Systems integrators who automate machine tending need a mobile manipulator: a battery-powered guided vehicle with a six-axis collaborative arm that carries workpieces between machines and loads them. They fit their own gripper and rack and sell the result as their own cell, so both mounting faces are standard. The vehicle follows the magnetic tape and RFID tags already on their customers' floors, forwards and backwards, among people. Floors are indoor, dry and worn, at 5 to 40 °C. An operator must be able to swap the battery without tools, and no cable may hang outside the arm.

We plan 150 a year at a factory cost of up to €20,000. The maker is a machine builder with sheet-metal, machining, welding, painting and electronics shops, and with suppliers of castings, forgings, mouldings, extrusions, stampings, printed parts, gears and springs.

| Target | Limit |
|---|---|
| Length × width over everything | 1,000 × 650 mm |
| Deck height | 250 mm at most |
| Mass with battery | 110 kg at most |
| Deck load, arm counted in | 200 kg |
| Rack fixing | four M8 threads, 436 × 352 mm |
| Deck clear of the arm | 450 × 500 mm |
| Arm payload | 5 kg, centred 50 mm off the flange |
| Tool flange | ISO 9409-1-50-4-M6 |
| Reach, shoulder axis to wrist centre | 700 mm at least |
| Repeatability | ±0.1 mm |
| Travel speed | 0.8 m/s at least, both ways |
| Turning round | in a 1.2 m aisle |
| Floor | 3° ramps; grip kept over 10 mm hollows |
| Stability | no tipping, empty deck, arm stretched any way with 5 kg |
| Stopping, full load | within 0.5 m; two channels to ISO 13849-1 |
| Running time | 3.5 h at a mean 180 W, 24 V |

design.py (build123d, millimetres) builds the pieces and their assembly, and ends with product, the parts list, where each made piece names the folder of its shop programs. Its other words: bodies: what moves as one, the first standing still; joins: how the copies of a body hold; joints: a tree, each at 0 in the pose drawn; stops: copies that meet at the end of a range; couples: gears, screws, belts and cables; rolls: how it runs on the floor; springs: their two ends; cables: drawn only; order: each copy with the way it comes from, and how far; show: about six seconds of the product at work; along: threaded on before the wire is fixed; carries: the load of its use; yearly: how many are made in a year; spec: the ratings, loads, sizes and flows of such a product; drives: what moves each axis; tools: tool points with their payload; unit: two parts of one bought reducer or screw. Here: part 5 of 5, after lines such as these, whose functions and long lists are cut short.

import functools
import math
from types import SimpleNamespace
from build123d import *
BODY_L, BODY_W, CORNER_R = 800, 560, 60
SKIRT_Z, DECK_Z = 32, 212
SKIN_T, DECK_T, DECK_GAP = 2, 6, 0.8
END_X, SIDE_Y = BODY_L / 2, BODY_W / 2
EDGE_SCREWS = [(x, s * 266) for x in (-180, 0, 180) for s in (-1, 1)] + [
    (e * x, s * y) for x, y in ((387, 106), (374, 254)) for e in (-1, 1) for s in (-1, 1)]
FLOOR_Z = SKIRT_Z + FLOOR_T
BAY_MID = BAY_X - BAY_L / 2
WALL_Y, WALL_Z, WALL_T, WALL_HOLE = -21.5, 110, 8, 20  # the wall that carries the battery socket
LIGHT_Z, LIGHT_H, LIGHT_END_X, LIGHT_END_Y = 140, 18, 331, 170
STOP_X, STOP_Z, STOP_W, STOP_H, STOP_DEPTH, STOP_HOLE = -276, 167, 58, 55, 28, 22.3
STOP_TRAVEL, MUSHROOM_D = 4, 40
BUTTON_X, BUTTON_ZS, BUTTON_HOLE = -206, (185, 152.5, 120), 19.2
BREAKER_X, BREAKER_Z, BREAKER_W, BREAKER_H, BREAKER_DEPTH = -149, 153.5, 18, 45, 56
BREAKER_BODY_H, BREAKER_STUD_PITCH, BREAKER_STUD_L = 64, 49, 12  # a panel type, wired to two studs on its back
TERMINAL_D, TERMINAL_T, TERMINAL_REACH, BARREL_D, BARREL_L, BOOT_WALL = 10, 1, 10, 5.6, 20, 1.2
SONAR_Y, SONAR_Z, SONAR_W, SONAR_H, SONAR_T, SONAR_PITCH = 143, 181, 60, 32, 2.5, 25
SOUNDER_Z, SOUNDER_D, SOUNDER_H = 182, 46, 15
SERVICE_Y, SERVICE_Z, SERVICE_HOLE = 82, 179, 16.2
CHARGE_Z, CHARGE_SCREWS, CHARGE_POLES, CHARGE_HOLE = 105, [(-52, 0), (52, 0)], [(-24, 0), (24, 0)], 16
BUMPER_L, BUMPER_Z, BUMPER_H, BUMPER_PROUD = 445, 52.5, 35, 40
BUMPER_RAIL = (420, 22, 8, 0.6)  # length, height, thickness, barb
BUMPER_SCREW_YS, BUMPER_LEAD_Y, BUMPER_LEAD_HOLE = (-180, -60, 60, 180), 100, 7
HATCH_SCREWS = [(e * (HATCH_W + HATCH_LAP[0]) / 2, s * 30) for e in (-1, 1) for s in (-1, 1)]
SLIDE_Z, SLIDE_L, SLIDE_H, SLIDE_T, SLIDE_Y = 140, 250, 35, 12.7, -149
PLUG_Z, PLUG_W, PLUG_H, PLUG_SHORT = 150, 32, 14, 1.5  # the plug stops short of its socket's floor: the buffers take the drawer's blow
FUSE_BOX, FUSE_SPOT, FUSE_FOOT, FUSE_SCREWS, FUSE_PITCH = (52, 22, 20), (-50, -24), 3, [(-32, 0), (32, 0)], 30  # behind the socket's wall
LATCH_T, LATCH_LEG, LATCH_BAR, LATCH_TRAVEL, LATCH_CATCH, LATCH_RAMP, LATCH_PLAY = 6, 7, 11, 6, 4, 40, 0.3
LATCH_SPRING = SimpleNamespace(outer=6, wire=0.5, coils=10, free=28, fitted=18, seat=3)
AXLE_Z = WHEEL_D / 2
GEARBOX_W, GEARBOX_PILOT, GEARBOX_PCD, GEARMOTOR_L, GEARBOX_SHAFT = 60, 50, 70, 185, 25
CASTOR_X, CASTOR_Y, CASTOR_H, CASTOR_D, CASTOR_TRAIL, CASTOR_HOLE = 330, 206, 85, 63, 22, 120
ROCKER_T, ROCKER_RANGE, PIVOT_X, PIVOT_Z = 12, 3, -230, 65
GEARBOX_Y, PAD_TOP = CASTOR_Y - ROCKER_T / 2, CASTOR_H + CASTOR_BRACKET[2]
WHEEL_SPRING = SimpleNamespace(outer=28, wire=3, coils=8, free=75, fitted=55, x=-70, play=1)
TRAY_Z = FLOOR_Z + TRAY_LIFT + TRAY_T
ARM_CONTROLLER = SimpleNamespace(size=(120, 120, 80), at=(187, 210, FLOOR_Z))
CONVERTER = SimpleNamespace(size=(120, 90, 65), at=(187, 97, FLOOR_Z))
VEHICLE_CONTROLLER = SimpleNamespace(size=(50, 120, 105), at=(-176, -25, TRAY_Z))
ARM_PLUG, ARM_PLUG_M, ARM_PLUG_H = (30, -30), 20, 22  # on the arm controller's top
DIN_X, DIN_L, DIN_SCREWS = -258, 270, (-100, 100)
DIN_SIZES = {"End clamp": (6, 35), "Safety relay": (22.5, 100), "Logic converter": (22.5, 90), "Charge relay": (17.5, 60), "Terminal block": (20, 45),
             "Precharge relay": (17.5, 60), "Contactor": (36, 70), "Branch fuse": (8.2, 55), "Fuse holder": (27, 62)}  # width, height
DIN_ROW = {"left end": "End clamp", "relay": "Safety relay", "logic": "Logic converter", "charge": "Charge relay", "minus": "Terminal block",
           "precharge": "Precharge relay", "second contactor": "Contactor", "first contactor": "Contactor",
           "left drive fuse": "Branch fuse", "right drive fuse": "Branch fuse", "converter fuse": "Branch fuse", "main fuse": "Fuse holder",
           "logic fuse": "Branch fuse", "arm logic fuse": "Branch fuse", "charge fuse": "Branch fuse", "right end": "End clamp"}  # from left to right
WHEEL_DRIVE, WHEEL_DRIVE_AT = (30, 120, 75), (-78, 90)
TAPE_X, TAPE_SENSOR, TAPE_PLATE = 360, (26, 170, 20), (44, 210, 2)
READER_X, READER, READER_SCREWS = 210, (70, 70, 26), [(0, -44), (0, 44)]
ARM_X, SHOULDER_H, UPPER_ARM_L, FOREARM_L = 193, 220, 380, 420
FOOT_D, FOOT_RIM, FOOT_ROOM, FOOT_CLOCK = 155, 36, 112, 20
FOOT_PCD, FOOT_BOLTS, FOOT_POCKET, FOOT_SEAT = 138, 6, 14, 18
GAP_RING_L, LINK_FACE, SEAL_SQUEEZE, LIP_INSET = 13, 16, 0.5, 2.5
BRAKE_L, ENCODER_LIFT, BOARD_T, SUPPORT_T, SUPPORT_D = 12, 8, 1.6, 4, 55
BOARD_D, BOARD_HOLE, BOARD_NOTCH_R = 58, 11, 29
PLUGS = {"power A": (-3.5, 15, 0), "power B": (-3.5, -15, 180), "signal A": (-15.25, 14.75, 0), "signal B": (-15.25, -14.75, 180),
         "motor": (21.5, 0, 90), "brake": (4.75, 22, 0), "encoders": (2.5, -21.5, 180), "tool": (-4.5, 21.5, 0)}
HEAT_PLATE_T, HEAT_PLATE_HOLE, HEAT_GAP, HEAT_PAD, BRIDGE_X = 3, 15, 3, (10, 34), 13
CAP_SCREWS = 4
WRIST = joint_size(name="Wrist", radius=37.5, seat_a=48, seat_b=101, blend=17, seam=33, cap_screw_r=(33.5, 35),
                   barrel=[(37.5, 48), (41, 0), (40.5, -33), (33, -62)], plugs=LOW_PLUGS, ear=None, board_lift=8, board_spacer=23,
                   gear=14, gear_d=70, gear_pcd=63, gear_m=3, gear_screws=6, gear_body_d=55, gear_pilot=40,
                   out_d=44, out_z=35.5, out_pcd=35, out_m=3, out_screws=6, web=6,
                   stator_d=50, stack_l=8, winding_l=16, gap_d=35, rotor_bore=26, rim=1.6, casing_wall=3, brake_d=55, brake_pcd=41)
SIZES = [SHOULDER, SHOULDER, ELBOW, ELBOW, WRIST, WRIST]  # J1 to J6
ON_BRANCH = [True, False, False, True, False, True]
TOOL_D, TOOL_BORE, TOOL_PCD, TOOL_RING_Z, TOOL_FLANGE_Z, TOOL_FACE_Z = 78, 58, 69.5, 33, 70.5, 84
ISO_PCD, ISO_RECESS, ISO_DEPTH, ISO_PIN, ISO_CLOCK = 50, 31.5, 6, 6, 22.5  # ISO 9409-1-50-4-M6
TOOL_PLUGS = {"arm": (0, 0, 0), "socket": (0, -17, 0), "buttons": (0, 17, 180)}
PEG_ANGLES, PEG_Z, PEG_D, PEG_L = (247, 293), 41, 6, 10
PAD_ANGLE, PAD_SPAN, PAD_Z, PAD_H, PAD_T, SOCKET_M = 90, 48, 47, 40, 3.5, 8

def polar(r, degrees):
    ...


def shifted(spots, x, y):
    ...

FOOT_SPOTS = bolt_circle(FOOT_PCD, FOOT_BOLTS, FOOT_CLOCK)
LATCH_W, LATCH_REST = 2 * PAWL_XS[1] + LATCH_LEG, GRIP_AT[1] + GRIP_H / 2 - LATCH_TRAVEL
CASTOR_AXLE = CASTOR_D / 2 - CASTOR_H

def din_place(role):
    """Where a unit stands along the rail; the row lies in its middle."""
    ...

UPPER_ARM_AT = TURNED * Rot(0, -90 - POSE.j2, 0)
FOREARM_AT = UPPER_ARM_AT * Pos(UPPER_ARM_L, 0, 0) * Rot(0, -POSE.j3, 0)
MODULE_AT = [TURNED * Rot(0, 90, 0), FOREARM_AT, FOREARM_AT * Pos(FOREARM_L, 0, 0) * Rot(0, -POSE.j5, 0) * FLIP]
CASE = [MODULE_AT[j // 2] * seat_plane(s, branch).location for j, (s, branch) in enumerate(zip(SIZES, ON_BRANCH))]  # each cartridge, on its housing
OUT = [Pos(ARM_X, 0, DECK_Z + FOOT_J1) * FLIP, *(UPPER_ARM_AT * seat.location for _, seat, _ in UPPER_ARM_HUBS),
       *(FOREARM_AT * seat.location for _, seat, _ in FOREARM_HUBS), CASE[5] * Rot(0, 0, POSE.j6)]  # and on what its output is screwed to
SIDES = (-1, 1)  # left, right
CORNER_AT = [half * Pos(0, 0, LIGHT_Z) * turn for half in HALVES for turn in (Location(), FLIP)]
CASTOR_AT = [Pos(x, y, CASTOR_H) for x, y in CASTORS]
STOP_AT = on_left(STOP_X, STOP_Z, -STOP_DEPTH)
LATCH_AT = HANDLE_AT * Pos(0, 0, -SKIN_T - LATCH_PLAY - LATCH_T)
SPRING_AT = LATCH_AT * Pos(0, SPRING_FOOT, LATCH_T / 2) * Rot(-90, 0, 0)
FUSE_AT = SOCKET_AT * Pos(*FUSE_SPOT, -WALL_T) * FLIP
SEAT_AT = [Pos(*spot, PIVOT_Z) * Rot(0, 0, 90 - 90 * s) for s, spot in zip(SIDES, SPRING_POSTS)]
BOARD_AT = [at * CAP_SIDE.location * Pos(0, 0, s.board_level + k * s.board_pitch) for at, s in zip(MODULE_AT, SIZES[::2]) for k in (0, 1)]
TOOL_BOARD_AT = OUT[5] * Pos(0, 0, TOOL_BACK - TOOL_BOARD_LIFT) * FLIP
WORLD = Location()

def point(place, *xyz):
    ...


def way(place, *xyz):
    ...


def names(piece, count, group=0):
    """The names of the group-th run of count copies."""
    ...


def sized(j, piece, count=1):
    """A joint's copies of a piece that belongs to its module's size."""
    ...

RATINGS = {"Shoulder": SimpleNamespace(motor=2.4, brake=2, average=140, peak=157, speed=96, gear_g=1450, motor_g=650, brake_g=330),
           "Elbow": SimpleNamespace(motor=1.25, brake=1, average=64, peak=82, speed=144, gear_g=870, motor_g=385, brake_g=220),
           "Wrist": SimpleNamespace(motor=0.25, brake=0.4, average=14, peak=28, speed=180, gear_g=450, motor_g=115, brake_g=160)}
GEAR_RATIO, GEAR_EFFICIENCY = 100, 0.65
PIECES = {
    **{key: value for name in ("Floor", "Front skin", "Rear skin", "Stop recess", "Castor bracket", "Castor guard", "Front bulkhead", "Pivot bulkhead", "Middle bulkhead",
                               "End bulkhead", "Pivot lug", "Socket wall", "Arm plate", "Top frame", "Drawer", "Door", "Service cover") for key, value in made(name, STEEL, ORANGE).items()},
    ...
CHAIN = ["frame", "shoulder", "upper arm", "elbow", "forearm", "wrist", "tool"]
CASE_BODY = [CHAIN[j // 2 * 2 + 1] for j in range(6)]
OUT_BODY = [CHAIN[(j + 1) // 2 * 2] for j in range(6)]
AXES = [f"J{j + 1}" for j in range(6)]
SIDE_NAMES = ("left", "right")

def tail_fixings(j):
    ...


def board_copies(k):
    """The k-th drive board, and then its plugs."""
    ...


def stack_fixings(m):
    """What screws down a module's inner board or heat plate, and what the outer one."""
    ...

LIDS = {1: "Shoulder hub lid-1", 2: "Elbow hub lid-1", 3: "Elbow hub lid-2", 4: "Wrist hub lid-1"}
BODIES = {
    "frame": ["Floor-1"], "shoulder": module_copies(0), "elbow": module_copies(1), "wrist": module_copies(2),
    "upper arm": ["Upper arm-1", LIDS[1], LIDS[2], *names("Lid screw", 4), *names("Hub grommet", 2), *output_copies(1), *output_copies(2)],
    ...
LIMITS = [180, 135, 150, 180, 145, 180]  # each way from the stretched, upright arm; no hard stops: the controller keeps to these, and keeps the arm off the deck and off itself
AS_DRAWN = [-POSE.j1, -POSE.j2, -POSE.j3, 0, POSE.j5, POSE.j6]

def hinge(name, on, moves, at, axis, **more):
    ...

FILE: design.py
JOINTS = [
    *(hinge(AXES[j], CHAIN[j], CHAIN[j + 1], point(CASE[j], 0, 0, LINK_FACE), way(CASE[j], 0, 0, 1), range=[-LIMITS[j] - AS_DRAWN[j], LIMITS[j] - AS_DRAWN[j]]) for j in range(6)),
    *(hinge(f"{AXES[j]} rotor", CASE_BODY[j], f"{AXES[j]} rotor", point(CASE[j], 0, 0, SIZES[j].stack_z), way(CASE[j], 0, 0, 1)) for j in range(6)),
    *(hinge(f"{name} rocker", "frame", f"{name} rocker", [PIVOT_X, s * CASTOR_Y, PIVOT_Z], [0, 1, 0], range=[-ROCKER_RANGE, ROCKER_RANGE], holds_by="load") for s, name in zip(SIDES, SIDE_NAMES)),
    *(hinge(f"{name} wheel", f"{name} rocker", f"{name} wheel", [0, s * GEARBOX_Y, AXLE_Z], [0, -1, 0]) for s, name in zip(SIDES, SIDE_NAMES)),
    *(hinge(f"castor swivel {k}", on, f"castor fork {k}", point(at, 0, 0, -10), [0, 0, 1]) for k, (at, on) in enumerate(zip(CASTOR_AT, ("left rocker", "right rocker", "frame", "frame")), 1)),
    *(hinge(f"castor wheel {k}", f"castor fork {k}", f"castor wheel {k}", point(at, CASTOR_TRAIL, 0, CASTOR_AXLE), [0, -1, 0]) for k, at in enumerate(CASTOR_AT, 1)),
    # The detent and the release catch of the slides, and the latch of the stop button, lie inside these units and are left off
    {"name": "drawer", "type": "slide", "on": "frame", "moves": "drawer", "at": [BAY_MID, SLIDE_Y, SLIDE_Z], "axis": [0, -1, 0], "range": [0, SLIDE_L + 10],
     "comes_out": True, "after": {"latch": LATCH_TRAVEL}, "holds_by": ["Latch bolt-1", "Rear skin-1"]},
    {"name": "latch", "type": "slide", "on": "drawer", "moves": "latch", "at": point(LATCH_AT, 0, LATCH_REST, LATCH_T / 2), "axis": [0, 0, 1], "range": [0, LATCH_TRAVEL]},
    {"name": "stop button", "type": "slide", "on": "frame", "moves": "stop button", "at": point(STOP_AT, 0, 0, 4), "axis": [0, 1, 0], "range": [0, STOP_TRAVEL],
     "holds_by": ["Emergency stop body-1", "Emergency stop button-1"]},
]


LINKS = ["Foot-1", "Upper arm-1", "Upper arm-1", "Forearm-1", "Forearm-1", "Tool hub-1"]  # what each joint's output is screwed to


def joint_joins(j):
    (casing,), (shaft,), (tube,) = (sized(j, piece) for piece in ("motor casing", "rotor shaft", "output tube"))
    return [[*sized(j, "stator"), casing, "glue"], [*sized(j, "rotor"), shaft, "glue"], [f"Motor encoder ring-{j + 1}", shaft, "glue"],
            *([c, shaft, "press"] for c in names("Rotor bearing inner ring", 2, j) + sized(j, "wave generator") + sized(j, "brake disc")),
            [f"Lip seal-{j + 1}", *sized(j, "bearing plate"), "press"], [f"Tail bearing outer ring-{j + 1}", f"Tube support-{j + 1}", "press"],
            [f"Tail bearing inner ring-{j + 1}", f"Output encoder ring-{j + 1}", "glue"],
            [f"Cartridge dowel-{j + 1}", f"{SIZES[j].name} housing-1", "press"], [f"Output dowel-{j + 1}", LINKS[j], "press"],
            *([c, board_copies(j)[0], "solder"] for c in board_copies(j)[1:]), [f"Inner lip seal-{j + 1}", *sized(j, "reducer output"), "press"],
            *([*sized(j, "gap ring"), other, "glue"] for other in (*sized(j, "reducer housing"), f"{SIZES[j].name} housing-1")),
            [tube, *sized(j, "reducer output"), "glue"], [f"Output encoder ring-{j + 1}", tube, "glue"],
            [f"Lead sleeve-{j + 1}", casing, "press"], [*sized(j, "gap seal"), *sized(j, "gap ring"), "glue"]]


BULKHEADS = [f"{place} bulkhead-1" for place in ("Front", "Pivot", "Middle", "End")]
SKINS = ["Front skin-1", "Rear skin-1"]
DIN_COPIES = [f"{piece}-{list(DIN_ROW.values())[:k + 1].count(piece)}" for k, piece in enumerate(DIN_ROW.values())]
TRIMS = {"Middle trim-1": "Pivot bulkhead-1", "Middle trim-2": "Middle bulkhead-1", "End trim-1": "Front bulkhead-1", "End trim-2": "End bulkhead-1",
         "Low trim-1": "Front bulkhead-1", "Slot trim-1": "Front bulkhead-1"}
CLINCHED = {**{sheet: names("Sensor nut", 8, k) + names("Bumper nut", 4, k) for k, sheet in enumerate(SKINS)},
            **{f"Breaker bracket-{k + 1}": names("Breaker nut", 2, k) for k in (0, 1)}, "Electrics tray-1": names("Rail nut", 2)}
# Welds are MAG stitch welds; those under the deck are laid from below. Glue is retaining compound on metal seats, and elastic adhesive on lenses, lights and seals.
JOINS = [
    *([c, "Floor-1", "weld"] for c in SKINS + BULKHEADS + names("Castor bracket", 2) + names("Castor guard", 2) + names("Pivot lug", 4)),
    *([c, "Top frame-1", "weld"] for c in SKINS + BULKHEADS + ["Arm plate-1"]),
    *([c, wall, "weld"] for c in ("Socket wall-1", "Arm plate-1") for wall in ("Middle bulkhead-1", "End bulkhead-1")),
    *([c, "End bulkhead-1", "weld"] for c in names("Castor bracket", 2)),
    *([c, other, "weld"] for c in names("Pivot lug", 4) for other in ("Pivot bulkhead-1", "Front bulkhead-1")),
    *([f"{piece}-{k}", f"Rocker-{k}", "weld"] for k in (1, 2) for piece in ("Pivot boss", "Castor pad")),
    [*SKINS, "weld"], ["Stop recess-1", "Front skin-1", "weld"], ["Door-1", "Drawer-1", "weld"],
    *([f"Corner lens-{k + 1}", other, "glue"] for k in range(4) for other in (SKINS[k // 2], f"Corner light-{k + 1}")),
    *([f"Bumper safety edge-{k}", f"Bumper rail-{k}", "snap"] for k in (1, 2)),
    *([f"Bumper grommet-{k}", other, "press"] for k in (1, 2) for other in (f"Bumper rail-{k}", SKINS[k - 1])),
    *([c, "Top frame-1", "weld"] for c in names("Deck nut", 4)),
    *([c, sheet, "press"] for sheet, nuts in CLINCHED.items() for c in nuts),
    *([c, sheet, "press"] for k, sheet in enumerate(SKINS) for c in names("Cover nut", 4, k)),
    *([trim, bulkhead, "snap"] for trim, bulkhead in TRIMS.items()), ["Arm grommet-1", "Arm plate-1", "press"],
    *([c, "Deck-1", "press"] for c in names("Load insert", 4)),
    *([c, "Mounting rail-1", "snap"] for c in DIN_COPIES),
    *([c, f"Pivot boss-{k // 2 + 1}", "press"] for k, c in enumerate(names("Pivot bush", 4))),
    *([f"Tyre-{k}", f"Rim-{k}", "glue"] for k in (1, 2)),  # vulcanised on, with no gap
    *([c, "Foot-1", "press"] for c in names("Foot dowel", 2)),  # a light drive fit, m6 in H7; blind holes at both ends keep them
    *([c, "Tool ring-1", "press"] for c in names("Tool dowel", 2)),
    *([f"Hub grommet-{j}", LINKS[j], "press"] for j in LIDS),
    *([c, *sized(k, "heat plate"), "press"] for k in range(4) for c in names("Heat plate standoff", 3, k)),
    *([f"{piece}-{k + 1}", *sized(k, "heat plate"), join] for k in range(4) for piece, join in (("Thermal pad", "glue"), ("Heat plate grommet", "press"))),
    *([f"Terminal boot-{k}", f"Ring terminal-{k}", "press"] for k in (1, 2)),
    *(join for j in range(6) for join in joint_joins(j)),
]


# ---- Order of assembly
def put(copies, source=None, travel=40, **more):
    copies = [copies] if isinstance(copies, str) else copies
    return {"put": copies, **({"from": list(source), "travel": travel} if source else {}), **more}


def group(name, *steps):
    return {"group": name, "steps": list(steps)}


ABOVE, BELOW, LEFT = (0, 0, 1), (0, 0, -1), (0, -1, 0)
OUTWARD = [(-1, 0, 0), (1, 0, 0)]


def cartridge_steps(j):
    front, back, axis = way(CASE[j], 0, 0, 1), way(CASE[j], 0, 0, -1), AXES[j]
    bearings = [[f"Rotor bearing {part} ring-{2 * j + k}" for part in ("inner", "outer")] for k in (1, 2)]
    return [
        group(f"{axis} shaft", put(sized(j, "rotor shaft")), put(sized(j, "rotor"), back, 60), put(bearings[0], front)),
        group(f"{axis} plate", put(sized(j, "bearing plate")), put(f"Lip seal-{j + 1}", front, 10), put(f"Wave washer-{j + 1}", back, 15)),
        group(f"{axis} support", put(f"Tube support-{j + 1}"), put([f"Tail bearing {part} ring-{j + 1}" for part in ("inner", "outer")], back, 10)),
        group(f"{axis} reducer", put(sized(j, "reducer housing") + sized(j, "reducer output")), put(f"Inner lip seal-{j + 1}", back, 30)),
        # Rear bearing and brake hub are pressed on while the casing is open in front: the anvil centres in its mouth, holds the rotor off the stator and bears on the shaft's collar.
        # Then the plate closes it, and the wave generator is pressed on with the shaft's tail, which stands out of the brake, on the anvil. Each goes to a shoulder.
        group(f"{axis} cartridge", put(sized(j, "motor casing")), put(f"Lead sleeve-{j + 1}", back, 15), put(sized(j, "stator"), front, 50), put(f"@{axis} shaft", front, 70),
              put(bearings[1], back), put(sized(j, "brake") + sized(j, "brake disc"), back), put(names("Brake screw", 3, j), back), put(f"@{axis} plate", front),
              put(sized(j, "wave generator"), front), put(f"@{axis} reducer", front), put(names("Keeper screw", 2, j), front),
              put(f"Motor encoder ring-{j + 1}", back), put(sized(j, "output tube"), back, 120), put(f"Output encoder ring-{j + 1}", back),
              put(names("Encoder standoff", 3, j), back), put(f"Encoder reader-{j + 1}", back), put(f"@{axis} support", back), put(tail_fixings(j), back))]


def module_steps(m):
    n, joints = SIZES[2 * m].name, (2 * m, 2 * m + 1)
    steps = []
    for j in joints:
        front = way(CASE[j], 0, 0, 1)
        steps += [put(f"Cartridge dowel-{j + 1}", front), put(f"@{AXES[j]} cartridge", front, 140), put(sized(j, "flange screw", SIZES[j].gear_screws), front),
                  put(sized(j, "gap ring"), front), put(sized(j, "gap seal"), front)]
    return [*cartridge_steps(joints[0]), *cartridge_steps(joints[1]), group(f"{n} module", put(f"{n} housing-1"), *steps)]


def board_group(k, rear):
    board, *plugs = board_copies(k)
    if not SIZES[k].ear:
        return [group(f"board {k + 1}", put(board), put(plugs, rear, 10))]
    return [group(f"soldered board {k + 1}", put(board), put(plugs, rear, 10)),
            group(f"board {k + 1}", put(sized(k, "heat plate")), put(names("Heat plate standoff", 3, k), [-v for v in rear], 10), put([f"Thermal pad-{k + 1}", f"Heat plate grommet-{k + 1}"], rear, 10),
                  put(f"@soldered board {k + 1}", rear, 20), put(names("Board screw", 3, k), rear, 30))]


def board_steps(m):
    """Once the wires are drawn through the joints: each board is screwed down and plugged from the open end, and the cap closes it."""
    n, rear, (inner, outer) = SIZES[2 * m].name, way(MODULE_AT[m], 0, -1, 0), stack_fixings(m)
    stack = (f"@board {2 * m + 1}", inner, f"@board {2 * m + 2}", outer, f"{n} cap-1", names("Cap screw", CAP_SCREWS, m))
    return [*board_group(2 * m, rear), *board_group(2 * m + 1, rear), *(put(copies, rear, 90) for copies in stack)]


def output_steps(j, link):
    """Screws a link onto a joint's output, or a module's output into a link."""
    front = way(CASE[j], 0, 0, 1)
    steps = [put(link, front if j in (0, 1, 3, 5) else way(CASE[j], 0, 0, -1), 70), put([f"Output dowel-{j + 1}", *sized(j, "output screw", SIZES[j].out_screws)], front, 70)]
    return steps + ([put(f"Hub grommet-{j}", front, 50)] if j in LIDS else [])


def lid_steps(j):
    front = way(CASE[j], 0, 0, 1)
    return [put(LIDS[j], front, 30), put(names("Lid screw", 2, j - 1), front, 30)]


def drive_steps(k):
    s, n, name = SIDES[k], k + 1, SIDE_NAMES[k]
    out, inward, bushes = (0, s, 0), (0, -s, 0), names("Pivot bush", 2, k)
    return [
        group(f"{name} rocker", put(f"Rocker-{n}"), put(f"Pivot boss-{n}", out), put(f"Castor pad-{n}", BELOW), put(bushes[0], inward), put(bushes[1], out)),
        put(f"@{name} rocker", BELOW, 110), put(f"Pivot pin-{n}", inward, 80), put(names("Pivot clip", 2, k), ABOVE, 160),
        put(f"Spring seat-{n}", path=[[0, -10 * s, 0], [0, 0, 170]]), put(names("Rocker screw, thread lock", 2, k), out, 90),
        put([f"Wheel gearmotor-{n}", f"Wheel shaft-{n}"], path=[[0, -12 * s, 0], [55, 0, 0], [0, 0, 160]]), put(f"Wheel guard-{n}", ABOVE, 160),
        put(names("Gearmotor screw", 4, k), out, 70), put(f"Wheel key-{n}", (-s, 0, 0), 10),
        group(f"{name} wheel", put(f"Rim-{n}"), put(f"Tyre-{n}", inward, 60)),
        put(f"@{name} wheel", out, 70), put(f"Hub cap-{n}", out), put(f"Hub screw, thread lock-{n}", out),
        put(f"Spring post-{n}", ABOVE, 180), put(f"Post screw, thread lock-{n}", BELOW),
        *(put(f"{piece}-{n}", ABOVE, 160) for piece in ("Wheel spring", "Spring cap", "Preload screw, thread lock"))]


def end_steps(k):
    out, e, n = OUTWARD[k], -OUTWARD[k][0], k + 1
    steps = [put(f"Bumper rail-{n}", out), put(names("Bumper screw", 4, k), out), put(f"Bumper grommet-{n}", out), put(f"Bumper safety edge-{n}", out),
             *(put([f"Ultrasonic sensor-{i + 1}", *names("Ultrasonic transducer", 2, i)], out) for i in (2 * k, 2 * k + 1)), put(names("Sensor screw", 8, k), out),
             put(("Sounder-1", "Coax mount-1")[k], out), put(("Panel nut-2", "Coax mount nut-1")[k], path=[[34 * e, 0, 0], [0, 0, 60]]),
             group(f"tape sensor {n}", put(f"Sensor plate-{n}"), put(f"Tape sensor-{n}", ABOVE), put(names("Tape sensor screw", 2, 2 * k), BELOW)),
             put(f"@tape sensor {n}", BELOW), put(names("Tape sensor screw", 2, 2 * k + 1), BELOW)]
    for i in (2 * k, 2 * k + 1):
        steps += [group(f"light {i + 1}", put(f"Corner lens-{i + 1}"), put(f"Corner light-{i + 1}", way(CORNER_AT[i], 1, 1, 0), 20)), put(f"@light {i + 1}", way(CORNER_AT[i], -1, -1, 0), 60),
                  put([f"Castor {part}-{i + 1}" for part in ("plate", "fork", "wheel")], BELOW, 100)]
    return steps + [put(names("Castor screw, thread lock", 8, k), BELOW, 90)]


ORDER = [
    put("Floor-1"), put(names("Castor bracket", 2) + names("Castor guard", 2), ABOVE), put("Pivot bulkhead-1", ABOVE, 80), put(names("Pivot lug", 4), ABOVE, 180),
    put(["Middle bulkhead-1", "End bulkhead-1"], ABOVE, 180), put("Socket wall-1", ABOVE, 100), put("Arm plate-1", ABOVE), put("Front bulkhead-1", ABOVE, 180),
    group("top frame", put("Top frame-1"), put(names("Deck nut", 4), BELOW)), put("@top frame", ABOVE),
    # The pivot lugs are reamed in line here.
    *(step for k in (1, 0) for step in (group(f"skin {k + 1}", put(SKINS[k]), put(CLINCHED[SKINS[k]], path=[[-20 * OUTWARD[k][0], 0, 0], [0, 0, 170]])), put(f"@skin {k + 1}", OUTWARD[k], 420))),
    # The covers' nuts are squeezed in with a hand press that reaches round the edge of the opening.
    *(put(c, path=[[0, -20, 0], [2 * x / 5, 0, 0], [0, 60, 0]]) for c, (x, _) in zip(names("Cover nut", 8), 2 * HATCH_SCREWS)),
    put("Stop recess-1", path=[[0, 40, 0], [0, 0, 90]]),
    # The weldment is coated here.
    put("Middle trim-1", path=[[20, 0, 0], [0, 0, 170]]), put("Middle trim-2", path=[[-45, 0, 0], [0, 0, 170]]), put("End trim-2", path=[[47, 0, 0], [0, -30, 0], [0, 0, 100]]),
    put(["End trim-1", "Low trim-1", "Slot trim-1"], path=[[15, 0, 0], [0, 0, 170]]), put("Arm grommet-1", ABOVE, 30),
    put("Slide outer rail-1", path=[[30, 0, 0], [0, -280, 0]]), put("Slide outer rail-2", LEFT, 280),
    put(names("Slide screw, thread lock", 2), path=[[40, 0, 0], [0, -280, 0]]), put(names("Slide screw, thread lock", 2, 1), path=[[-40, 0, 0], [0, -280, 0]]),
    put("Battery socket-1", LEFT, 280), put(names("Socket screw, thread lock", 2) + names("Drawer buffer", 2), LEFT, 280),
    *(put(c, path=[[0, 180, 0], [30, 0, 0], [0, 0, 110]]) for c in ("Battery fuse-1", names("Fuse screw, thread lock", 2))),
    *drive_steps(0), *drive_steps(1),
    *end_steps(0), *end_steps(1), put("Antenna-1", OUTWARD[1]),
    put("Service socket-1", OUTWARD[0]), put("Service socket nut-1", path=[[34, 0, 0], [0, 0, 60]]),
    put(["Charging block-1", *names("Charging contact", 2)], OUTWARD[1]), put(names("Charging block screw, thread lock", 2), path=[[-35, 0, 0], [0, 0, 120]]),
    put(["Emergency stop body-1", "Emergency stop button-1"], LEFT, 90), put("Panel nut-1", path=[[0, 60, 0], [0, 0, 70]]),
    *(put([f"Push button-{k + 1}", f"{colour} ring-1"], LEFT, 50) for k, colour in enumerate(("Green", "Red", "Yellow"))), put(names("Button nut", 3), path=[[0, 45, 0], [0, 0, 110]]),
    put(["Main breaker-1", "Breaker toggle-1"], path=[[0, 45, 0], [-20, 0, 0], [0, 0, 110]]),
    *(step for k, bracket in enumerate(names("Breaker bracket", 2), 1)
      for step in (group(f"bracket {k}", put(bracket), put(CLINCHED[bracket], (0, 1, 0), 70)), put(f"@bracket {k}", path=[[0, 70, 0], [-30, 0, 0], [0, 0, 90]]))),
    put(names("Breaker screw, thread lock", 4), LEFT),
    *(put(names(piece, 2), path=[[0, 30, 0], [-30, 0, 0], [0, 0, 100]]) for piece in ("Ring terminal", "Terminal nut, thread lock", "Terminal boot")),
    put("Tag reader-1", BELOW), put(names("Tag reader screw", 2), BELOW),
    put(names("Wheel drive", 2), ABOVE, 190), put(names("Wheel drive screw", 4), BELOW),
    put("Arm converter-1", path=[[0, 100, 0], [0, 0, 180]]), put("Arm controller-1", path=[[0, 0, 70], [0, -18, 0], [0, 0, 110]]), put(names("Bay screw, thread lock", 8), BELOW),
    put("Arm plug-1", ABOVE, 110),
    group("electrics", put("Electrics tray-1"), put(names("Rail nut", 2), BELOW), put(["Vehicle controller-1", "Mounting rail-1"], ABOVE, 60),
          put(names("Unit screw, thread lock", 4), BELOW), put(names("Rail screw", 2), ABOVE, 120)),
    put(names("Tray standoff", 4), ABOVE, 190), put("@electrics", ABOVE, 180), put(names("Tray screw", 4), ABOVE, 180), *(put(c, ABOVE, 170) for c in DIN_COPIES),
    put(names("Service cover", 2), (0, 1, 0)), put(names("Cover screw", 8), (0, 1, 0)),
    group("drawer", put("Drawer-1"), put("Door-1", LEFT), put("Handle-1", LEFT), put("Latch bolt-1", ABOVE, 110), put("Latch spring-1", ABOVE, 50),
          *(put(c, path=[[0, 30, 0], [0, 0, 80]]) for c in ("Finger pocket-1", names("Handle screw", 2))),
          *(step for k in (0, 1) for step in (put(f"Slide inner rail-{k + 1}", OUTWARD[k]), put(names("Drawer screw, thread lock", 2, k), path=[[-30 * OUTWARD[k][0], 0, 0], [0, 0, 70]]))),
          put("Battery-1", ABOVE, 100), put(names("Battery screw, thread lock", 4), BELOW)),
    put("@drawer", LEFT, 280, aside={"Latch bolt-1": [0, 0, LATCH_TRAVEL]}),

    group("deck", put("Deck-1"), put(names("Load insert", 4), BELOW), put("Window tray-1", BELOW), put(names("Window screw", 4), BELOW, 50)),
    put("@deck", ABOVE, 60), put(names("Deck edge screw", len(EDGE_SCREWS)) + names("Deck screw", 4), ABOVE),
    *module_steps(0), *module_steps(1), *module_steps(2),
    group("shoulder on foot", put("@Shoulder module"), *output_steps(0, "Foot-1"), put(names("Foot dowel", 2), BELOW)),
    # With its cap and the upper arm still off, the shoulder is turned on its released brake until it has cleared each of the foot's bolts.
    put("Arm pad-1", ABOVE), put("@shoulder on foot", ABOVE), *(put(c, path=[[0, 0, 40], [2 * x, 2 * y, 0]]) for c, (x, y) in zip(names("Foot bolt", FOOT_BOLTS), FOOT_SPOTS)),
    *output_steps(1, "Upper arm-1"), *output_steps(2, "@Elbow module"), *output_steps(3, "Forearm-1"), *output_steps(4, "@Wrist module"), *output_steps(5, "Tool hub-1"),
    group("tool ring", put("Tool ring-1"), put("Tool dowel-1", way(OUT[5], 0, 0, -1), 10), put("Tool dowel-2", way(OUT[5], 0, 0, 1), 10),
          *(put(c, way(OUT[5], *polar(1, angle), 0)) for c, angle in zip([*names("Guiding button", 2), "Socket pad-1", "Tool socket-1"], [*PEG_ANGLES, PAD_ANGLE, PAD_ANGLE]))),
    group("tool flange", put("Tool flange-1"), *(put(c, way(OUT[5], 0, 0, -1)) for c in (names("Tool board standoff", 2), "Tool board-1", names("Tool board screw", 2)))),
    *(put(c, way(OUT[5], 0, 0, 1), 60) for c in ("@tool ring", "@tool flange", names("Tool screw", 4))),
    *(step for j in LIDS for step in lid_steps(j)), *board_steps(0), *board_steps(1), *board_steps(2),
]


# ---- Cables
def routed(d, finish, *stops):
    """A cable in straight runs between its stops (body, point), with a bend of over three diameters at each."""
    points = [Vector(p) for _, p in stops]
    ways = [(b - a).normalized() for a, b in zip(points, points[1:])]
    through = [(stops[0][0], points[0], ways[0])]
    for (body, _), p, a, b in zip(stops[1:], points[1:], ways, ways[1:]):
        cut = 3.15 * d * math.tan(math.radians(a.get_angle(b)) / 2)
        through += [(body, p - a * cut, a), (body, p + b * cut, b)] if cut > 0.5 else [(body, p, a)]
    through.append((stops[-1][0], points[-1], ways[-1]))
    return {"d": d, "finish": finish, "through": [[body, [round(v, 2) for v in p], [round(v, 4) for v in w]] for body, p, w in through]}


def on(body, place, *points):
    return [(body, point(place, *p)) for p in points]


def chassis_cable(d, finish, *points):
    return routed(d, finish, *on("frame", WORLD, *points))


# The arm's bus is loose, fine-stranded single wires, which twist freely where a jacketed cable would not: red and black of 1.5 mm2,
# and four thin ones (auxiliary 48 V, safe 48 V and the CAN pair), drawn as one. As (diameter, finish, place in the row, plug).
BUS_WIRES = [(2.2, "red rubber", -2.7, "power"), (2.2, "black rubber", 2.7, "power"), (3, "grey rubber", 0, "signal")]
PHASE_WIRE, SMALL_PLUG_TALL, ROW_Y = 1.8, 7, 1.2  # ROW_Y: where the two rows of wires lie in a board's middle hole


def into_plug(s, place, d, aside=(0, 0)):
    """Over a plug, with room for the bend, and straight down into it."""
    kind, ((x, y),) = place.split()[0], shifted([aside], *PLUGS[place][:2])
    top = BOARD_T + (s.plugs[kind].tall if kind in s.plugs else SMALL_PLUG_TALL)
    return (x, y, top + 3.2 * d), (x, y, top)


def up_and_over(spots, end):
    """Up at the first spot to the level of the bend over a plug, on by the others, and into it."""
    return *((x, y, end[0][2]) for x, y in spots), *end


def branch_to_board(j, d, row, kind):
    """From a branch joint's tube, behind the inner heat plate and up through the middle hole, to the A plug."""
    s, level = SIZES[j], -HEAT_GAP - HEAT_PLATE_T - 2.5
    return on(CASE_BODY[j], BOARD_AT[j // 2 * 2], (s.seat_b + s.tail_z + 8, row, level), (row, ROW_Y, level), *up_and_over([(row, ROW_Y)], into_plug(s, f"{kind} A", d, (row, 0))))


def tube_to_board(j, d, row, kind):
    """From a through joint's tube, by both boards' holes, to the outer board's A plug."""
    s = SIZES[j]
    tube = -s.board_pitch - s.board_level - s.seat_a - s.tail_z - 8
    return on(CASE_BODY[j], BOARD_AT[j // 2 * 2 + 1], (row, -2 * ROW_Y, tube), *up_and_over([(row, ROW_Y / 2)], into_plug(s, f"{kind} A", d, (row, 0))))


def in_hub(j, row, lift):
    """Where a wire turns into a link, over the heads of the output's screws."""
    s = SIZES[j]
    return on(OUT_BODY[j], OUT[j], (0, -row, s.out_z + s.web + lift))


def bus_wires(d, finish, row, kind):
    x, y, z = Vector(ARM_CONTROLLER.at) + Vector(*ARM_PLUG, ARM_CONTROLLER.size[2] + ARM_PLUG_H)
    to_foot = on("frame", WORLD, (x + row, y, z), (x + row, y, 183), (ARM_X + row, 0, 183), (ARM_X + row, 0, DECK_Z + FOOT_RIM))
    upper_arm = on("upper arm", UPPER_ARM_AT, *((u, v, row) for u, v in ((45, 144), (120, 134), (300, 123), (338, 129.5), (360, 133.5))))
    forearm = on("forearm", FOREARM_AT, *((u, v, row) for u, v in ((154, -45), (200, -76), (310, -85), (372, -91), (398, -96))))
    return [routed(d, finish, *to_foot, *branch_to_board(0, d, row, kind)),
            routed(d, finish, *tube_to_board(1, d, row, kind)[::-1], *in_hub(1, row, 7), *upper_arm, *in_hub(2, row, 7), *tube_to_board(2, d, row, kind)),
            routed(d, finish, *branch_to_board(3, d, row, kind)[::-1], *in_hub(3, row, 7), *forearm, *in_hub(4, row, 6.5), *tube_to_board(4, d, row, kind))]


def board_to_board(m, d, finish, row, kind):
    """The bus between the two boards' B plugs: power by a notch, signals by the middle hole."""
    spot = polar(BOARD_NOTCH_R + 1.1, 240 + row) if kind == "power" else (0, -2.5 * ROW_Y)
    inner, outer = (on(CHAIN[2 * m + 1], board, *up_and_over([spot], into_plug(SIZES[2 * m], f"{kind} B", d, (-row, 0)))) for board in BOARD_AT[2 * m:2 * m + 2])
    return routed(d, finish, *inner[::-1], *outer)


def own_board(j):
    return BOARD_AT[j // 2 * 2 + (not ON_BRANCH[j])]


def phase_wire(j, k):
    """One of a motor's three wires, k = -1, 0 or 1, from the winding to its pole of the plug."""
    s, body, pins = SIZES[j], CASE_BODY[j], SIZES[j].plugs["motor"]
    (u, v), end = polar(0.6 * PHASE_WIRE, 120 * k), into_plug(s, "motor", PHASE_WIRE, (0, k * pins.pitch * pins.pins / 3))
    start = on(body, CASE[j], *((s.lead_r + u, -v, z) for z in (s.floor_z + 1, s.tail_z if ON_BRANCH[j] and not s.ear else s.brake_z - 3)))
    if not ON_BRANCH[j]:
        notch = polar(max(s.lead_r, BOARD_NOTCH_R) + u, 120 + 2 * v)
        rest = [(*notch, -s.board_pitch - 6), *up_and_over([notch, (6 + 2 * k, 21 + 2 * k)], end)]
    elif s.ear:
        rest = [(s.seat_b + s.tail_z, *end[0][1:]), *end]
    else:  # round the cap's boss
        rest = [(27 + 2 * k, 16, end[0][2] - 12), *up_and_over([(27 + 2 * k, 16)], end)]
    return routed(PHASE_WIRE, "orange rubber", *start, *on(body, own_board(j), *rest))


def small_lead(j, place, finish, r, angle, start):
    """From brake or encoder, round the board's rim, to its plug; the loose wires of each are drawn as one lead."""
    s, body, (x, y), side, d = SIZES[j], CASE_BODY[j], polar(r, angle), math.copysign(1, PLUGS[place][1]), 1.5
    if ON_BRANCH[j]:
        rim = polar(BOARD_D / 2 + 2, 40 * side)
        behind, spots = (*rim, x - s.board_level), [rim, (13, 26 * side)]
    else:
        rim = polar(BOARD_D / 2 + 1.5, 20 * side)
        behind, spots = (*rim, -s.board_pitch - (8 if s.ear else 3)), [rim]
    return routed(d, finish, *on(body, CASE[j], (x, y, start), (x, y, s.tail_z - 1)), *on(body, own_board(j), behind, *up_and_over(spots, into_plug(s, place, d))))


def joint_leads(j):
    s = SIZES[j]
    return [*(phase_wire(j, k) for k in (-1, 0, 1)), small_lead(j, "brake", "red rubber", 25, 240 if ON_BRANCH[j] else 120, s.brake_z),
            small_lead(j, "encoders", "grey rubber", SUPPORT_D / 2 + 0.8, 135, s.reader_z + BOARD_T)]


def tool_plug(kind, aside=0):
    return on("tool", TOOL_BOARD_AT, (TOOL_PLUGS[kind][0] + aside, TOOL_PLUGS[kind][1], BOARD_T + SMALL_PLUG_TALL - 2))


def terminal(role, side, along=0):
    """A terminal of a rail unit: on its front (-1) or rear (1) shoulder, or on its top (0)."""
    return DIN_X + 34 * side, din_place(role) + along, TRAY_Z + DIN_SIZES[DIN_ROW[role]][1] * (0.7 if abs(side) > 0.7 else 1)


def port(unit, x, y=0):
    return unit.at[0] + x, unit.at[1] + y, unit.at[2] + unit.size[2]


def drive_port(side, x, y):
    return WHEEL_DRIVE_AT[0] + x, side * y, FLOOR_Z + WHEEL_DRIVE[2]


def lead(d, colour, start, level, *rest, end=None):
    """Up from a terminal to the level at which it runs, by stops given as (x, y) on that level or as (x, y, z), and down to the terminal at its end."""
    stops = [start[:2], *rest, *([end[:2], end] if end else [])]
    return chassis_cable(d, f"{colour} rubber", start, *((*p, level)[:3] for p in stops))


def signal(x, y, level, *rest, end=None):
    return lead(3, "grey", port(VEHICLE_CONTROLLER, x, y), level, *rest, end=end)


def aft(y):
    """The way through the three bulkheads behind the electrics."""
    return (-125, y), (330, y)


MOTOR_SOCKET = (GEARBOX_Y - GEARMOTOR_L + 45, AXLE_Z + GEARBOX_W / 2 + 8)
STUD_X, STUD_Y, LIGHT_BACK = BREAKER_X + TERMINAL_REACH, -SIDE_Y + SKIN_T + BREAKER_DEPTH + BARREL_L, END_X - 4
FUSE_OUT, FUSE_IN = (point(FUSE_AT, e * FUSE_PITCH / 2, 0, FUSE_BOX[2]) for e in (-1, 1))
LOWER_STUD, UPPER_STUD = (BREAKER_Z + s * BREAKER_STUD_PITCH / 2 for s in (-1, 1))
HARNESS = [
    *(cable for wire in BUS_WIRES for cable in bus_wires(*wire)), *(board_to_board(m, *wire) for m in range(3) for wire in BUS_WIRES),
    *(cable for j in range(6) for cable in joint_leads(j)),
    routed(3, "grey rubber", *on("wrist", BOARD_AT[4], *up_and_over([(31, -14), (10, -9)], into_plug(WRIST, "tool", 3))[::-1], (36, 0, -WRIST.board_level)),
           *on("tool", OUT[5], (0, 0, WRIST.tail_z + 10)), *tool_plug("arm")),
    routed(2, "grey rubber", *on("tool", OUT[5], (*polar(TOOL_BORE / 2 - 1, PAD_ANGLE), PAD_Z), (0, -TOOL_PLUGS["socket"][1], PAD_Z)), *tool_plug("socket")),
    *(routed(1.5, "grey rubber", *on("tool", OUT[5], (*polar(TOOL_BORE / 2, angle), PEG_Z), (*polar(TOOL_BORE / 2 - 4.5, angle), PEG_Z)), *tool_plug("buttons", s))
      for s, angle in zip(SIDES, PEG_ANGLES)),
]
POWER = [
    chassis_cable(5, "red rubber", (BAY_MID - 4, WALL_Y, PLUG_Z), (BAY_MID - 4, 24, PLUG_Z), (FUSE_IN[0], 24, FUSE_IN[2]), FUSE_IN),
    chassis_cable(5, "red rubber", FUSE_OUT, (FUSE_OUT[0], 24, FUSE_OUT[2]), (-60, 24, PLUG_Z), (BREAKER_X + 20, 24, UPPER_STUD - 8), (BREAKER_X + 20, -130, UPPER_STUD),
                  (STUD_X, -180, UPPER_STUD), (STUD_X, STUD_Y, UPPER_STUD)),
    lead(5, "black", terminal("minus", 1), PLUG_Z, (DIN_X + 34, 42), (BAY_MID + 4, 42), (BAY_MID + 4, WALL_Y)),
    lead(5, "red", terminal("main fuse", -1.2), LOWER_STUD, (DIN_X - 41, -160), (STUD_X, -160), (STUD_X, STUD_Y)),
    lead(5, "red", terminal("main fuse", 1), 122, end=terminal("first contactor", 1, 8)),
    lead(5, "red", terminal("first contactor", -0.9), 120, end=terminal("second contactor", -0.9)),
    lead(5, "red", terminal("second contactor", 1.2), 134, end=terminal("left drive fuse", 1.2)),
    *(lead(2, "red", terminal("precharge", side), 110, end=terminal("second contactor", side, -10)) for side in (-0.9, 1)),
    lead(4.4, "red", terminal("main fuse", 0), 128, end=terminal("logic fuse", 1)),
    lead(3.6, "red", terminal("left drive fuse", 0), 158, (-86, din_place("left drive fuse")), end=drive_port(-1, -8, 120)),
    lead(3.6, "black", terminal("minus", 0.4, -6), 158, (-140, din_place("minus") - 6), (-140, 14), (-70, 14), end=drive_port(-1, 8, 120)),
    lead(3.6, "red", terminal("right drive fuse", 0), 141, (-150, din_place("right drive fuse")), end=drive_port(1, -8, 120)),
    lead(3.6, "black", terminal("minus", 0.4, 6), 163, (-207, -20), (-207, 132), end=drive_port(1, 8, 132)),
    lead(4.4, "red", terminal("converter fuse", 0), 150, (-170, 96), end=port(CONVERTER, -40, -1)),
    lead(4.4, "black", terminal("minus", 1.2, 7), 157, (DIN_X + 41, 104), end=port(CONVERTER, -40, 7)),
    *(lead(3, colour, port(CONVERTER, x, 25), 140, end=port(ARM_CONTROLLER, x, -45)) for colour, x in (("red", -12), ("black", -4))),
    lead(2.5, "red", terminal("arm logic fuse", 0), 146, (116, din_place("arm logic fuse")), end=port(ARM_CONTROLLER, -45, -45)),
    lead(2.5, "black", terminal("minus", -0.4, 6), 152, (DIN_X - 14, 140), (116, 140), end=port(ARM_CONTROLLER, -45, -35)),
    lead(2.5, "red", terminal("logic fuse", -0.6), 158, end=terminal("logic", -0.5, 5)),
    lead(2.5, "black", terminal("minus", -0.4, -6), 148, end=terminal("logic", -0.2, 5)),
    lead(3, "black", terminal("logic", 1), 166, end=port(VEHICLE_CONTROLLER, -15, -52)),
    lead(3, "black", terminal("logic", -0.9), 130, end=terminal("relay", -0.9, -4)),
    *(routed(6, "orange rubber", *on("frame", WORLD, drive_port(s, 0, MOTOR_SOCKET[0]), (WHEEL_DRIVE_AT[0], s * MOTOR_SOCKET[0], 166)),
             *on(f"{name} rocker", WORLD, (0, s * MOTOR_SOCKET[0], 166), (0, s * MOTOR_SOCKET[0], MOTOR_SOCKET[1]))) for s, name in zip(SIDES, SIDE_NAMES)),
    lead(4.4, "red", terminal("charge fuse", -1), 142, end=terminal("charge", -1)),
    *(lead(4.4, colour, start, 168, (x, y), (335, y), (365, pole, CHARGE_Z), (END_X, pole, CHARGE_Z))
      for colour, start, x, y, pole in (("red", terminal("charge", 0.4), -236, 38, -3), ("black", terminal("minus", 0), DIN_X, 44, 3))),
]
STOP_CIRCUIT = [
    lead(4, "yellow", terminal("relay", -0.5, -6), STOP_Z, (STOP_X, -165), (STOP_X, -SIDE_Y + STOP_DEPTH + 50)),
    lead(4, "yellow", terminal("relay", -0.5, 6), 192, (-300, -60), (-300, BUMPER_LEAD_Y, 160), (-307.5, BUMPER_LEAD_Y, 130), (-307.5, BUMPER_LEAD_Y, 100), (-340, BUMPER_LEAD_Y, 85),
         (-380, BUMPER_LEAD_Y, BUMPER_Z), (-END_X - BUMPER_RAIL[2], BUMPER_LEAD_Y, BUMPER_Z)),
    lead(4, "yellow", terminal("relay", 0.5, -6), 192, (-146, -100), (-146, 12, 175), (330, 12, 175), (350, -BUMPER_LEAD_Y, 130), (370, -BUMPER_LEAD_Y, BUMPER_Z),
         (END_X + BUMPER_RAIL[2], -BUMPER_LEAD_Y, BUMPER_Z)),
    *(lead(3, "yellow", terminal("relay", x, 6), level, end=terminal(role, x)) for role, x, level in (("first contactor", -0.2, 178), ("second contactor", -0.05, 174))),
    lead(2, "yellow", terminal("second contactor", 0.2, -10), 128, end=terminal("precharge", 0.2)),
    *(lead(3, "yellow", terminal("relay", 0.25, 3 * s), level, (-135, -110), (-135, y), (-78, y), end=drive_port(s, 0, 100)) for s, y, level in ((-1, 18, 163), (1, 72, 181))),
    lead(3, "yellow", terminal("relay", 0.5, 6), 186, (-210, -100), (-210, 120), (-130, 124, 160), (130, 124, 160), (160, 190, 160), port(ARM_CONTROLLER, -27, -20)),
    lead(3, "yellow", terminal("relay", 0, -6), 188, (DIN_X, 56), (-125, 56, PLUG_Z + 6), (BAY_MID, 56, PLUG_Z + 6), (BAY_MID, WALL_Y, PLUG_Z + 6)),
    lead(3, "yellow", terminal("relay", 1, -6), 140, (BUTTON_X, -190), (BUTTON_X, -215, BUTTON_ZS[2]), (BUTTON_X, -SIDE_Y + 34, BUTTON_ZS[2])),
]
SIGNALS = [
    *(signal(-20, 30 + 12 * s, 182, (-290, s * SONAR_Y), (-END_X + 14, s * SONAR_Y, SONAR_Z)) for s in SIDES),
    *(signal(-20, 30 + 20 * s, 174, (-290, s * 200), (-345, s * 200), (-365, s * 195, LIGHT_Z), (-LIGHT_BACK, s * 195, LIGHT_Z)) for s in SIDES),
    signal(-20, 34, SOUNDER_Z, (-295, 25), (-335, 25), (-365, 0), (-END_X + 16, 0)),
    signal(-20, 38, 184, (-295, SERVICE_Y), (-END_X + 12, SERVICE_Y, SERVICE_Z)),
    signal(-20, -20, 178, (-340, -45), (-TAPE_X, -45), (-TAPE_X, -45, SKIRT_Z + TAPE_SENSOR[2])),
    *(signal(5 * k, -55, 176 + 5 * k, (BUTTON_X, -190), (BUTTON_X, -222, z), (BUTTON_X, -SIDE_Y + 34, z)) for k, z in enumerate(BUTTON_ZS[:2])),
    lead(4, "green", port(VEHICLE_CONTROLLER, -10, 55), 166, (-170, 130), (120, 130), end=port(ARM_CONTROLLER, -27, -8)),
    *(signal(-20, y, 172, end=terminal(role, 1, 6)) for y, role in ((-44, "relay"), (-36, "charge"))),
    signal(20, 55, 172, (-130, 80), end=drive_port(1, -10, 84)),
    lead(3, "grey", drive_port(1, 10, 38), 125, end=drive_port(-1, 10, 38)),
    signal(15, 55, 175, (-125, 50), (150, 50), (READER_X, 25, 130), (READER_X, 25, SKIRT_Z + READER[2])),
    signal(10, 55, 180, *aft(50), (TAPE_X, 50, 150), (TAPE_X, 50, SKIRT_Z + TAPE_SENSOR[2])),
    signal(15, 40, 180, *aft(19), (365, 0, SOUNDER_Z), (END_X - 16, 0, SOUNDER_Z)),
    *(signal(10 - 5 * k, 46, 180, *aft(27 + 5 * k), (350, y, z), (x, y, z))
      for k, (x, y, z) in enumerate([(END_X - 14, -SONAR_Y, SONAR_Z), (END_X - 14, SONAR_Y, SONAR_Z), (LIGHT_BACK, -195, LIGHT_Z), (LIGHT_BACK, 195, LIGHT_Z)])),
]

product = {
    "name": "Mobile manipulator: guided vehicle with a six-axis collaborative robot arm",
    "yearly": 150,
    "pieces": PIECES,
    "bodies": BODIES,
    "joins": JOINS,
    "joints": JOINTS,
    "stops": [{"joint": f"{name} rocker", "at": at, "between": [f"Rocker-{k + 1}", other]}
              for k, name in enumerate(SIDE_NAMES) for at, other in ((ROCKER_RANGE, "Front bulkhead-1"), (-ROCKER_RANGE, "Pivot bulkhead-1"))]
    + [{"joint": "drawer", "at": 0, "between": ["Battery-1", "Drawer buffer-1"]},
       *({"joint": "latch", "at": at, "between": ["Latch bolt-1", "Finger pocket-1"]} for at in (0, LATCH_TRAVEL)),
       {"joint": "stop button", "at": STOP_TRAVEL, "between": ["Emergency stop button-1", "Emergency stop body-1"]}],
    "springs": [{"copy": "Latch spring-1", "from": ["drawer", point(SPRING_AT, 0, 0, LATCH_SPRING.fitted)], "to": ["latch", point(SPRING_AT, 0, 0, 0)]},
                *({"copy": f"Wheel spring-{k + 1}", "from": ["frame", point(at, 0, 0, WHEEL_SPRING.fitted)], "to": [f"{SIDE_NAMES[k]} rocker", point(at, 0, 0, 0)]} for k, at in enumerate(SEAT_AT))],
    "couples": [{"follows": f"{AXES[j]} rotor", "drive": AXES[j], "ratio": GEAR_RATIO * (1 if j % 2 else -1), "between": sized(j, "wave generator") + sized(j, "reducer output"), "unit": True} for j in range(6)],
    "drives": [{"joint": AXES[j], "by": sized(j, "stator") + sized(j, "rotor"), "rated": min(r.motor * GEAR_RATIO * GEAR_EFFICIENCY, r.average),
                "peak": r.peak, "speed": r.speed, "brake": True} for j, r in enumerate(RATINGS[s.name] for s in SIZES)]
    + [{"joint": f"{name} wheel", "by": [f"Wheel gearmotor-{k + 1}", f"Wheel shaft-{k + 1}"], "rated": 17, "peak": 45, "speed": 573, "brake": True} for k, name in enumerate(SIDE_NAMES)],
    "tools": [{"on": "Tool flange-1", "at": point(OUT[5], 0, 0, TOOL_FACE_Z), "payload_kg": 5}],
    "rolls": {"along": [-1, 0, 0], "wheels": [[f"{name} wheel", f"Tyre-{k + 1}"] for k, name in enumerate(SIDE_NAMES)] + [[f"castor wheel {k}", f"Castor wheel-{k}"] for k in (1, 2, 3, 4)]},
    "carries": [{"on": ["Deck-1"], "newtons": 1740}],  # 200 kg, less the arm
    # Rails and what they feed; plus runs red, minus black from the terminal block, and a thin black or a grey lead alone holds both:
    #   battery, 24 V, 63 A, in 6 mm2 silicone wire: socket, battery fuse, main breaker, main fuse, the two contactors in series, and a bridge over each three branch fuses
    #   ahead of the contactors: logic converter (5 A, 1 mm2) for vehicle controller, safety relay and the wheel drives' logic; arm controller (10 A, 1.5 mm2);
    #     charging (25 A, 4 mm2), from the contacts through the charge relay, which closes only at the dock, so that the contacts are dead elsewhere
    #   behind the contactors: each wheel drive (20 A, 2.5 mm2; 30 A for seconds) and the arm converter (30 A, 4 mm2); wheels and arm never run together
    #   arm, from the arm controller through the arm plug: motor 48 V from the converter, limited to 10 A, for the bridges and the brakes (0.21 A each to lift,
    #     then 2.5 W each at half voltage); auxiliary 48 V, 0.65 A and limited to 1 A, for processors, encoders and tool board; safe 48 V, 20 mA, which feeds
    #     the gate drivers and enables the brakes' supply. The controller takes its own 25 W and these 32 W.
    # The tool board gives the tool socket a fused, switched and limited 24 V 1 A, one output and one input, and takes the guiding buttons; J6's board works it.
    # A shoulder or elbow motor takes 9.5 A at most at its joint's rated torque, and 12 A for a moment at the peak; a wrist motor 2 A and 4 A.
    # At the wrist's plugs each pole is a pair of 0.34 mm2 wires, drawn as one
    # Each wheel motor with its brake and encoder has one hybrid lead to its wheel drive.
    # The stop button and both bumpers open the safety relay: stop category 1. Its instant contacts make the wheel drives ramp down at 1.2 m/s2, and the arm
    # stop under power and close its brakes. After 1 s its two delayed channels each drop a contactor, take torque and brake supply from both wheel drives, and cut
    # the arm's safe 48 V, with no software between; the controllers stay alive. Should safe 48 V fail unannounced, the arm's brakes close in 20 ms and its gate
    # supplies last 80 ms. The battery socket's pilot loop lies in series with the delayed contacts, so the load is off before the power poles part.
    # The relay resets only when both mirror contacts have closed, and the second contactor follows the first once the precharge relay has filled the drives'
    # capacitors. While the yellow button is held, the auxiliary supply feeds the arm's other two rails, and one brake at a time can be lifted with the contactors open.
    # The ultrasonic sensors slow the vehicle to 0.2 m/s near anything; at that speed it stops within the bumper's 32 of travel.
    # Ultrasonic and tape sensors, tag reader, lights, the upper two buttons, sounder, service socket, antenna, the charge relay's coil and the safety relay's reset go to the vehicle controller.
    # The arm's wires are threaded before they get their plugs, and tied only at the boards and in the middle of each link, with slack for the twist.
    # The loom is tied to the bulkheads; the small plugs, the fuses' bridges and the ties are left off
    "cables": HARNESS + POWER + STOP_CIRCUIT + SIGNALS,
    "order": ORDER,
    "show": [{"move": {"roll": 400}, "seconds": 1.5},
             {"move": {"J1": -80, "J2": -35, "J3": 0, "J5": -35, "J6": -90}, "seconds": 1.5},
             {"move": {"J1": -80, "J2": -55, "J3": -15, "J5": -70, "J6": -90}, "seconds": 0.8},
             {"move": {"J1": 110, "J2": 10, "J3": 20, "J4": 90, "J5": -30, "J6": 100}, "seconds": 2},
             {"move": {"J1": 7.5, "J2": -8, "J3": -35, "J4": 0, "J5": -43, "J6": 0}, "seconds": 1.5},
             {"move": {"roll": 0, "J1": 0, "J2": 0, "J3": 0, "J5": 0}, "seconds": 1.5}],
    "spec": {"size": [BODY_L + 2 * BUMPER_PROUD, None, None], "grams": 93000, "volts": 24, "watts": 180, "run_hours": 3.5,
             "mates": [["Tool flange-1", f"PCD {ISO_PCD}"]]},
}
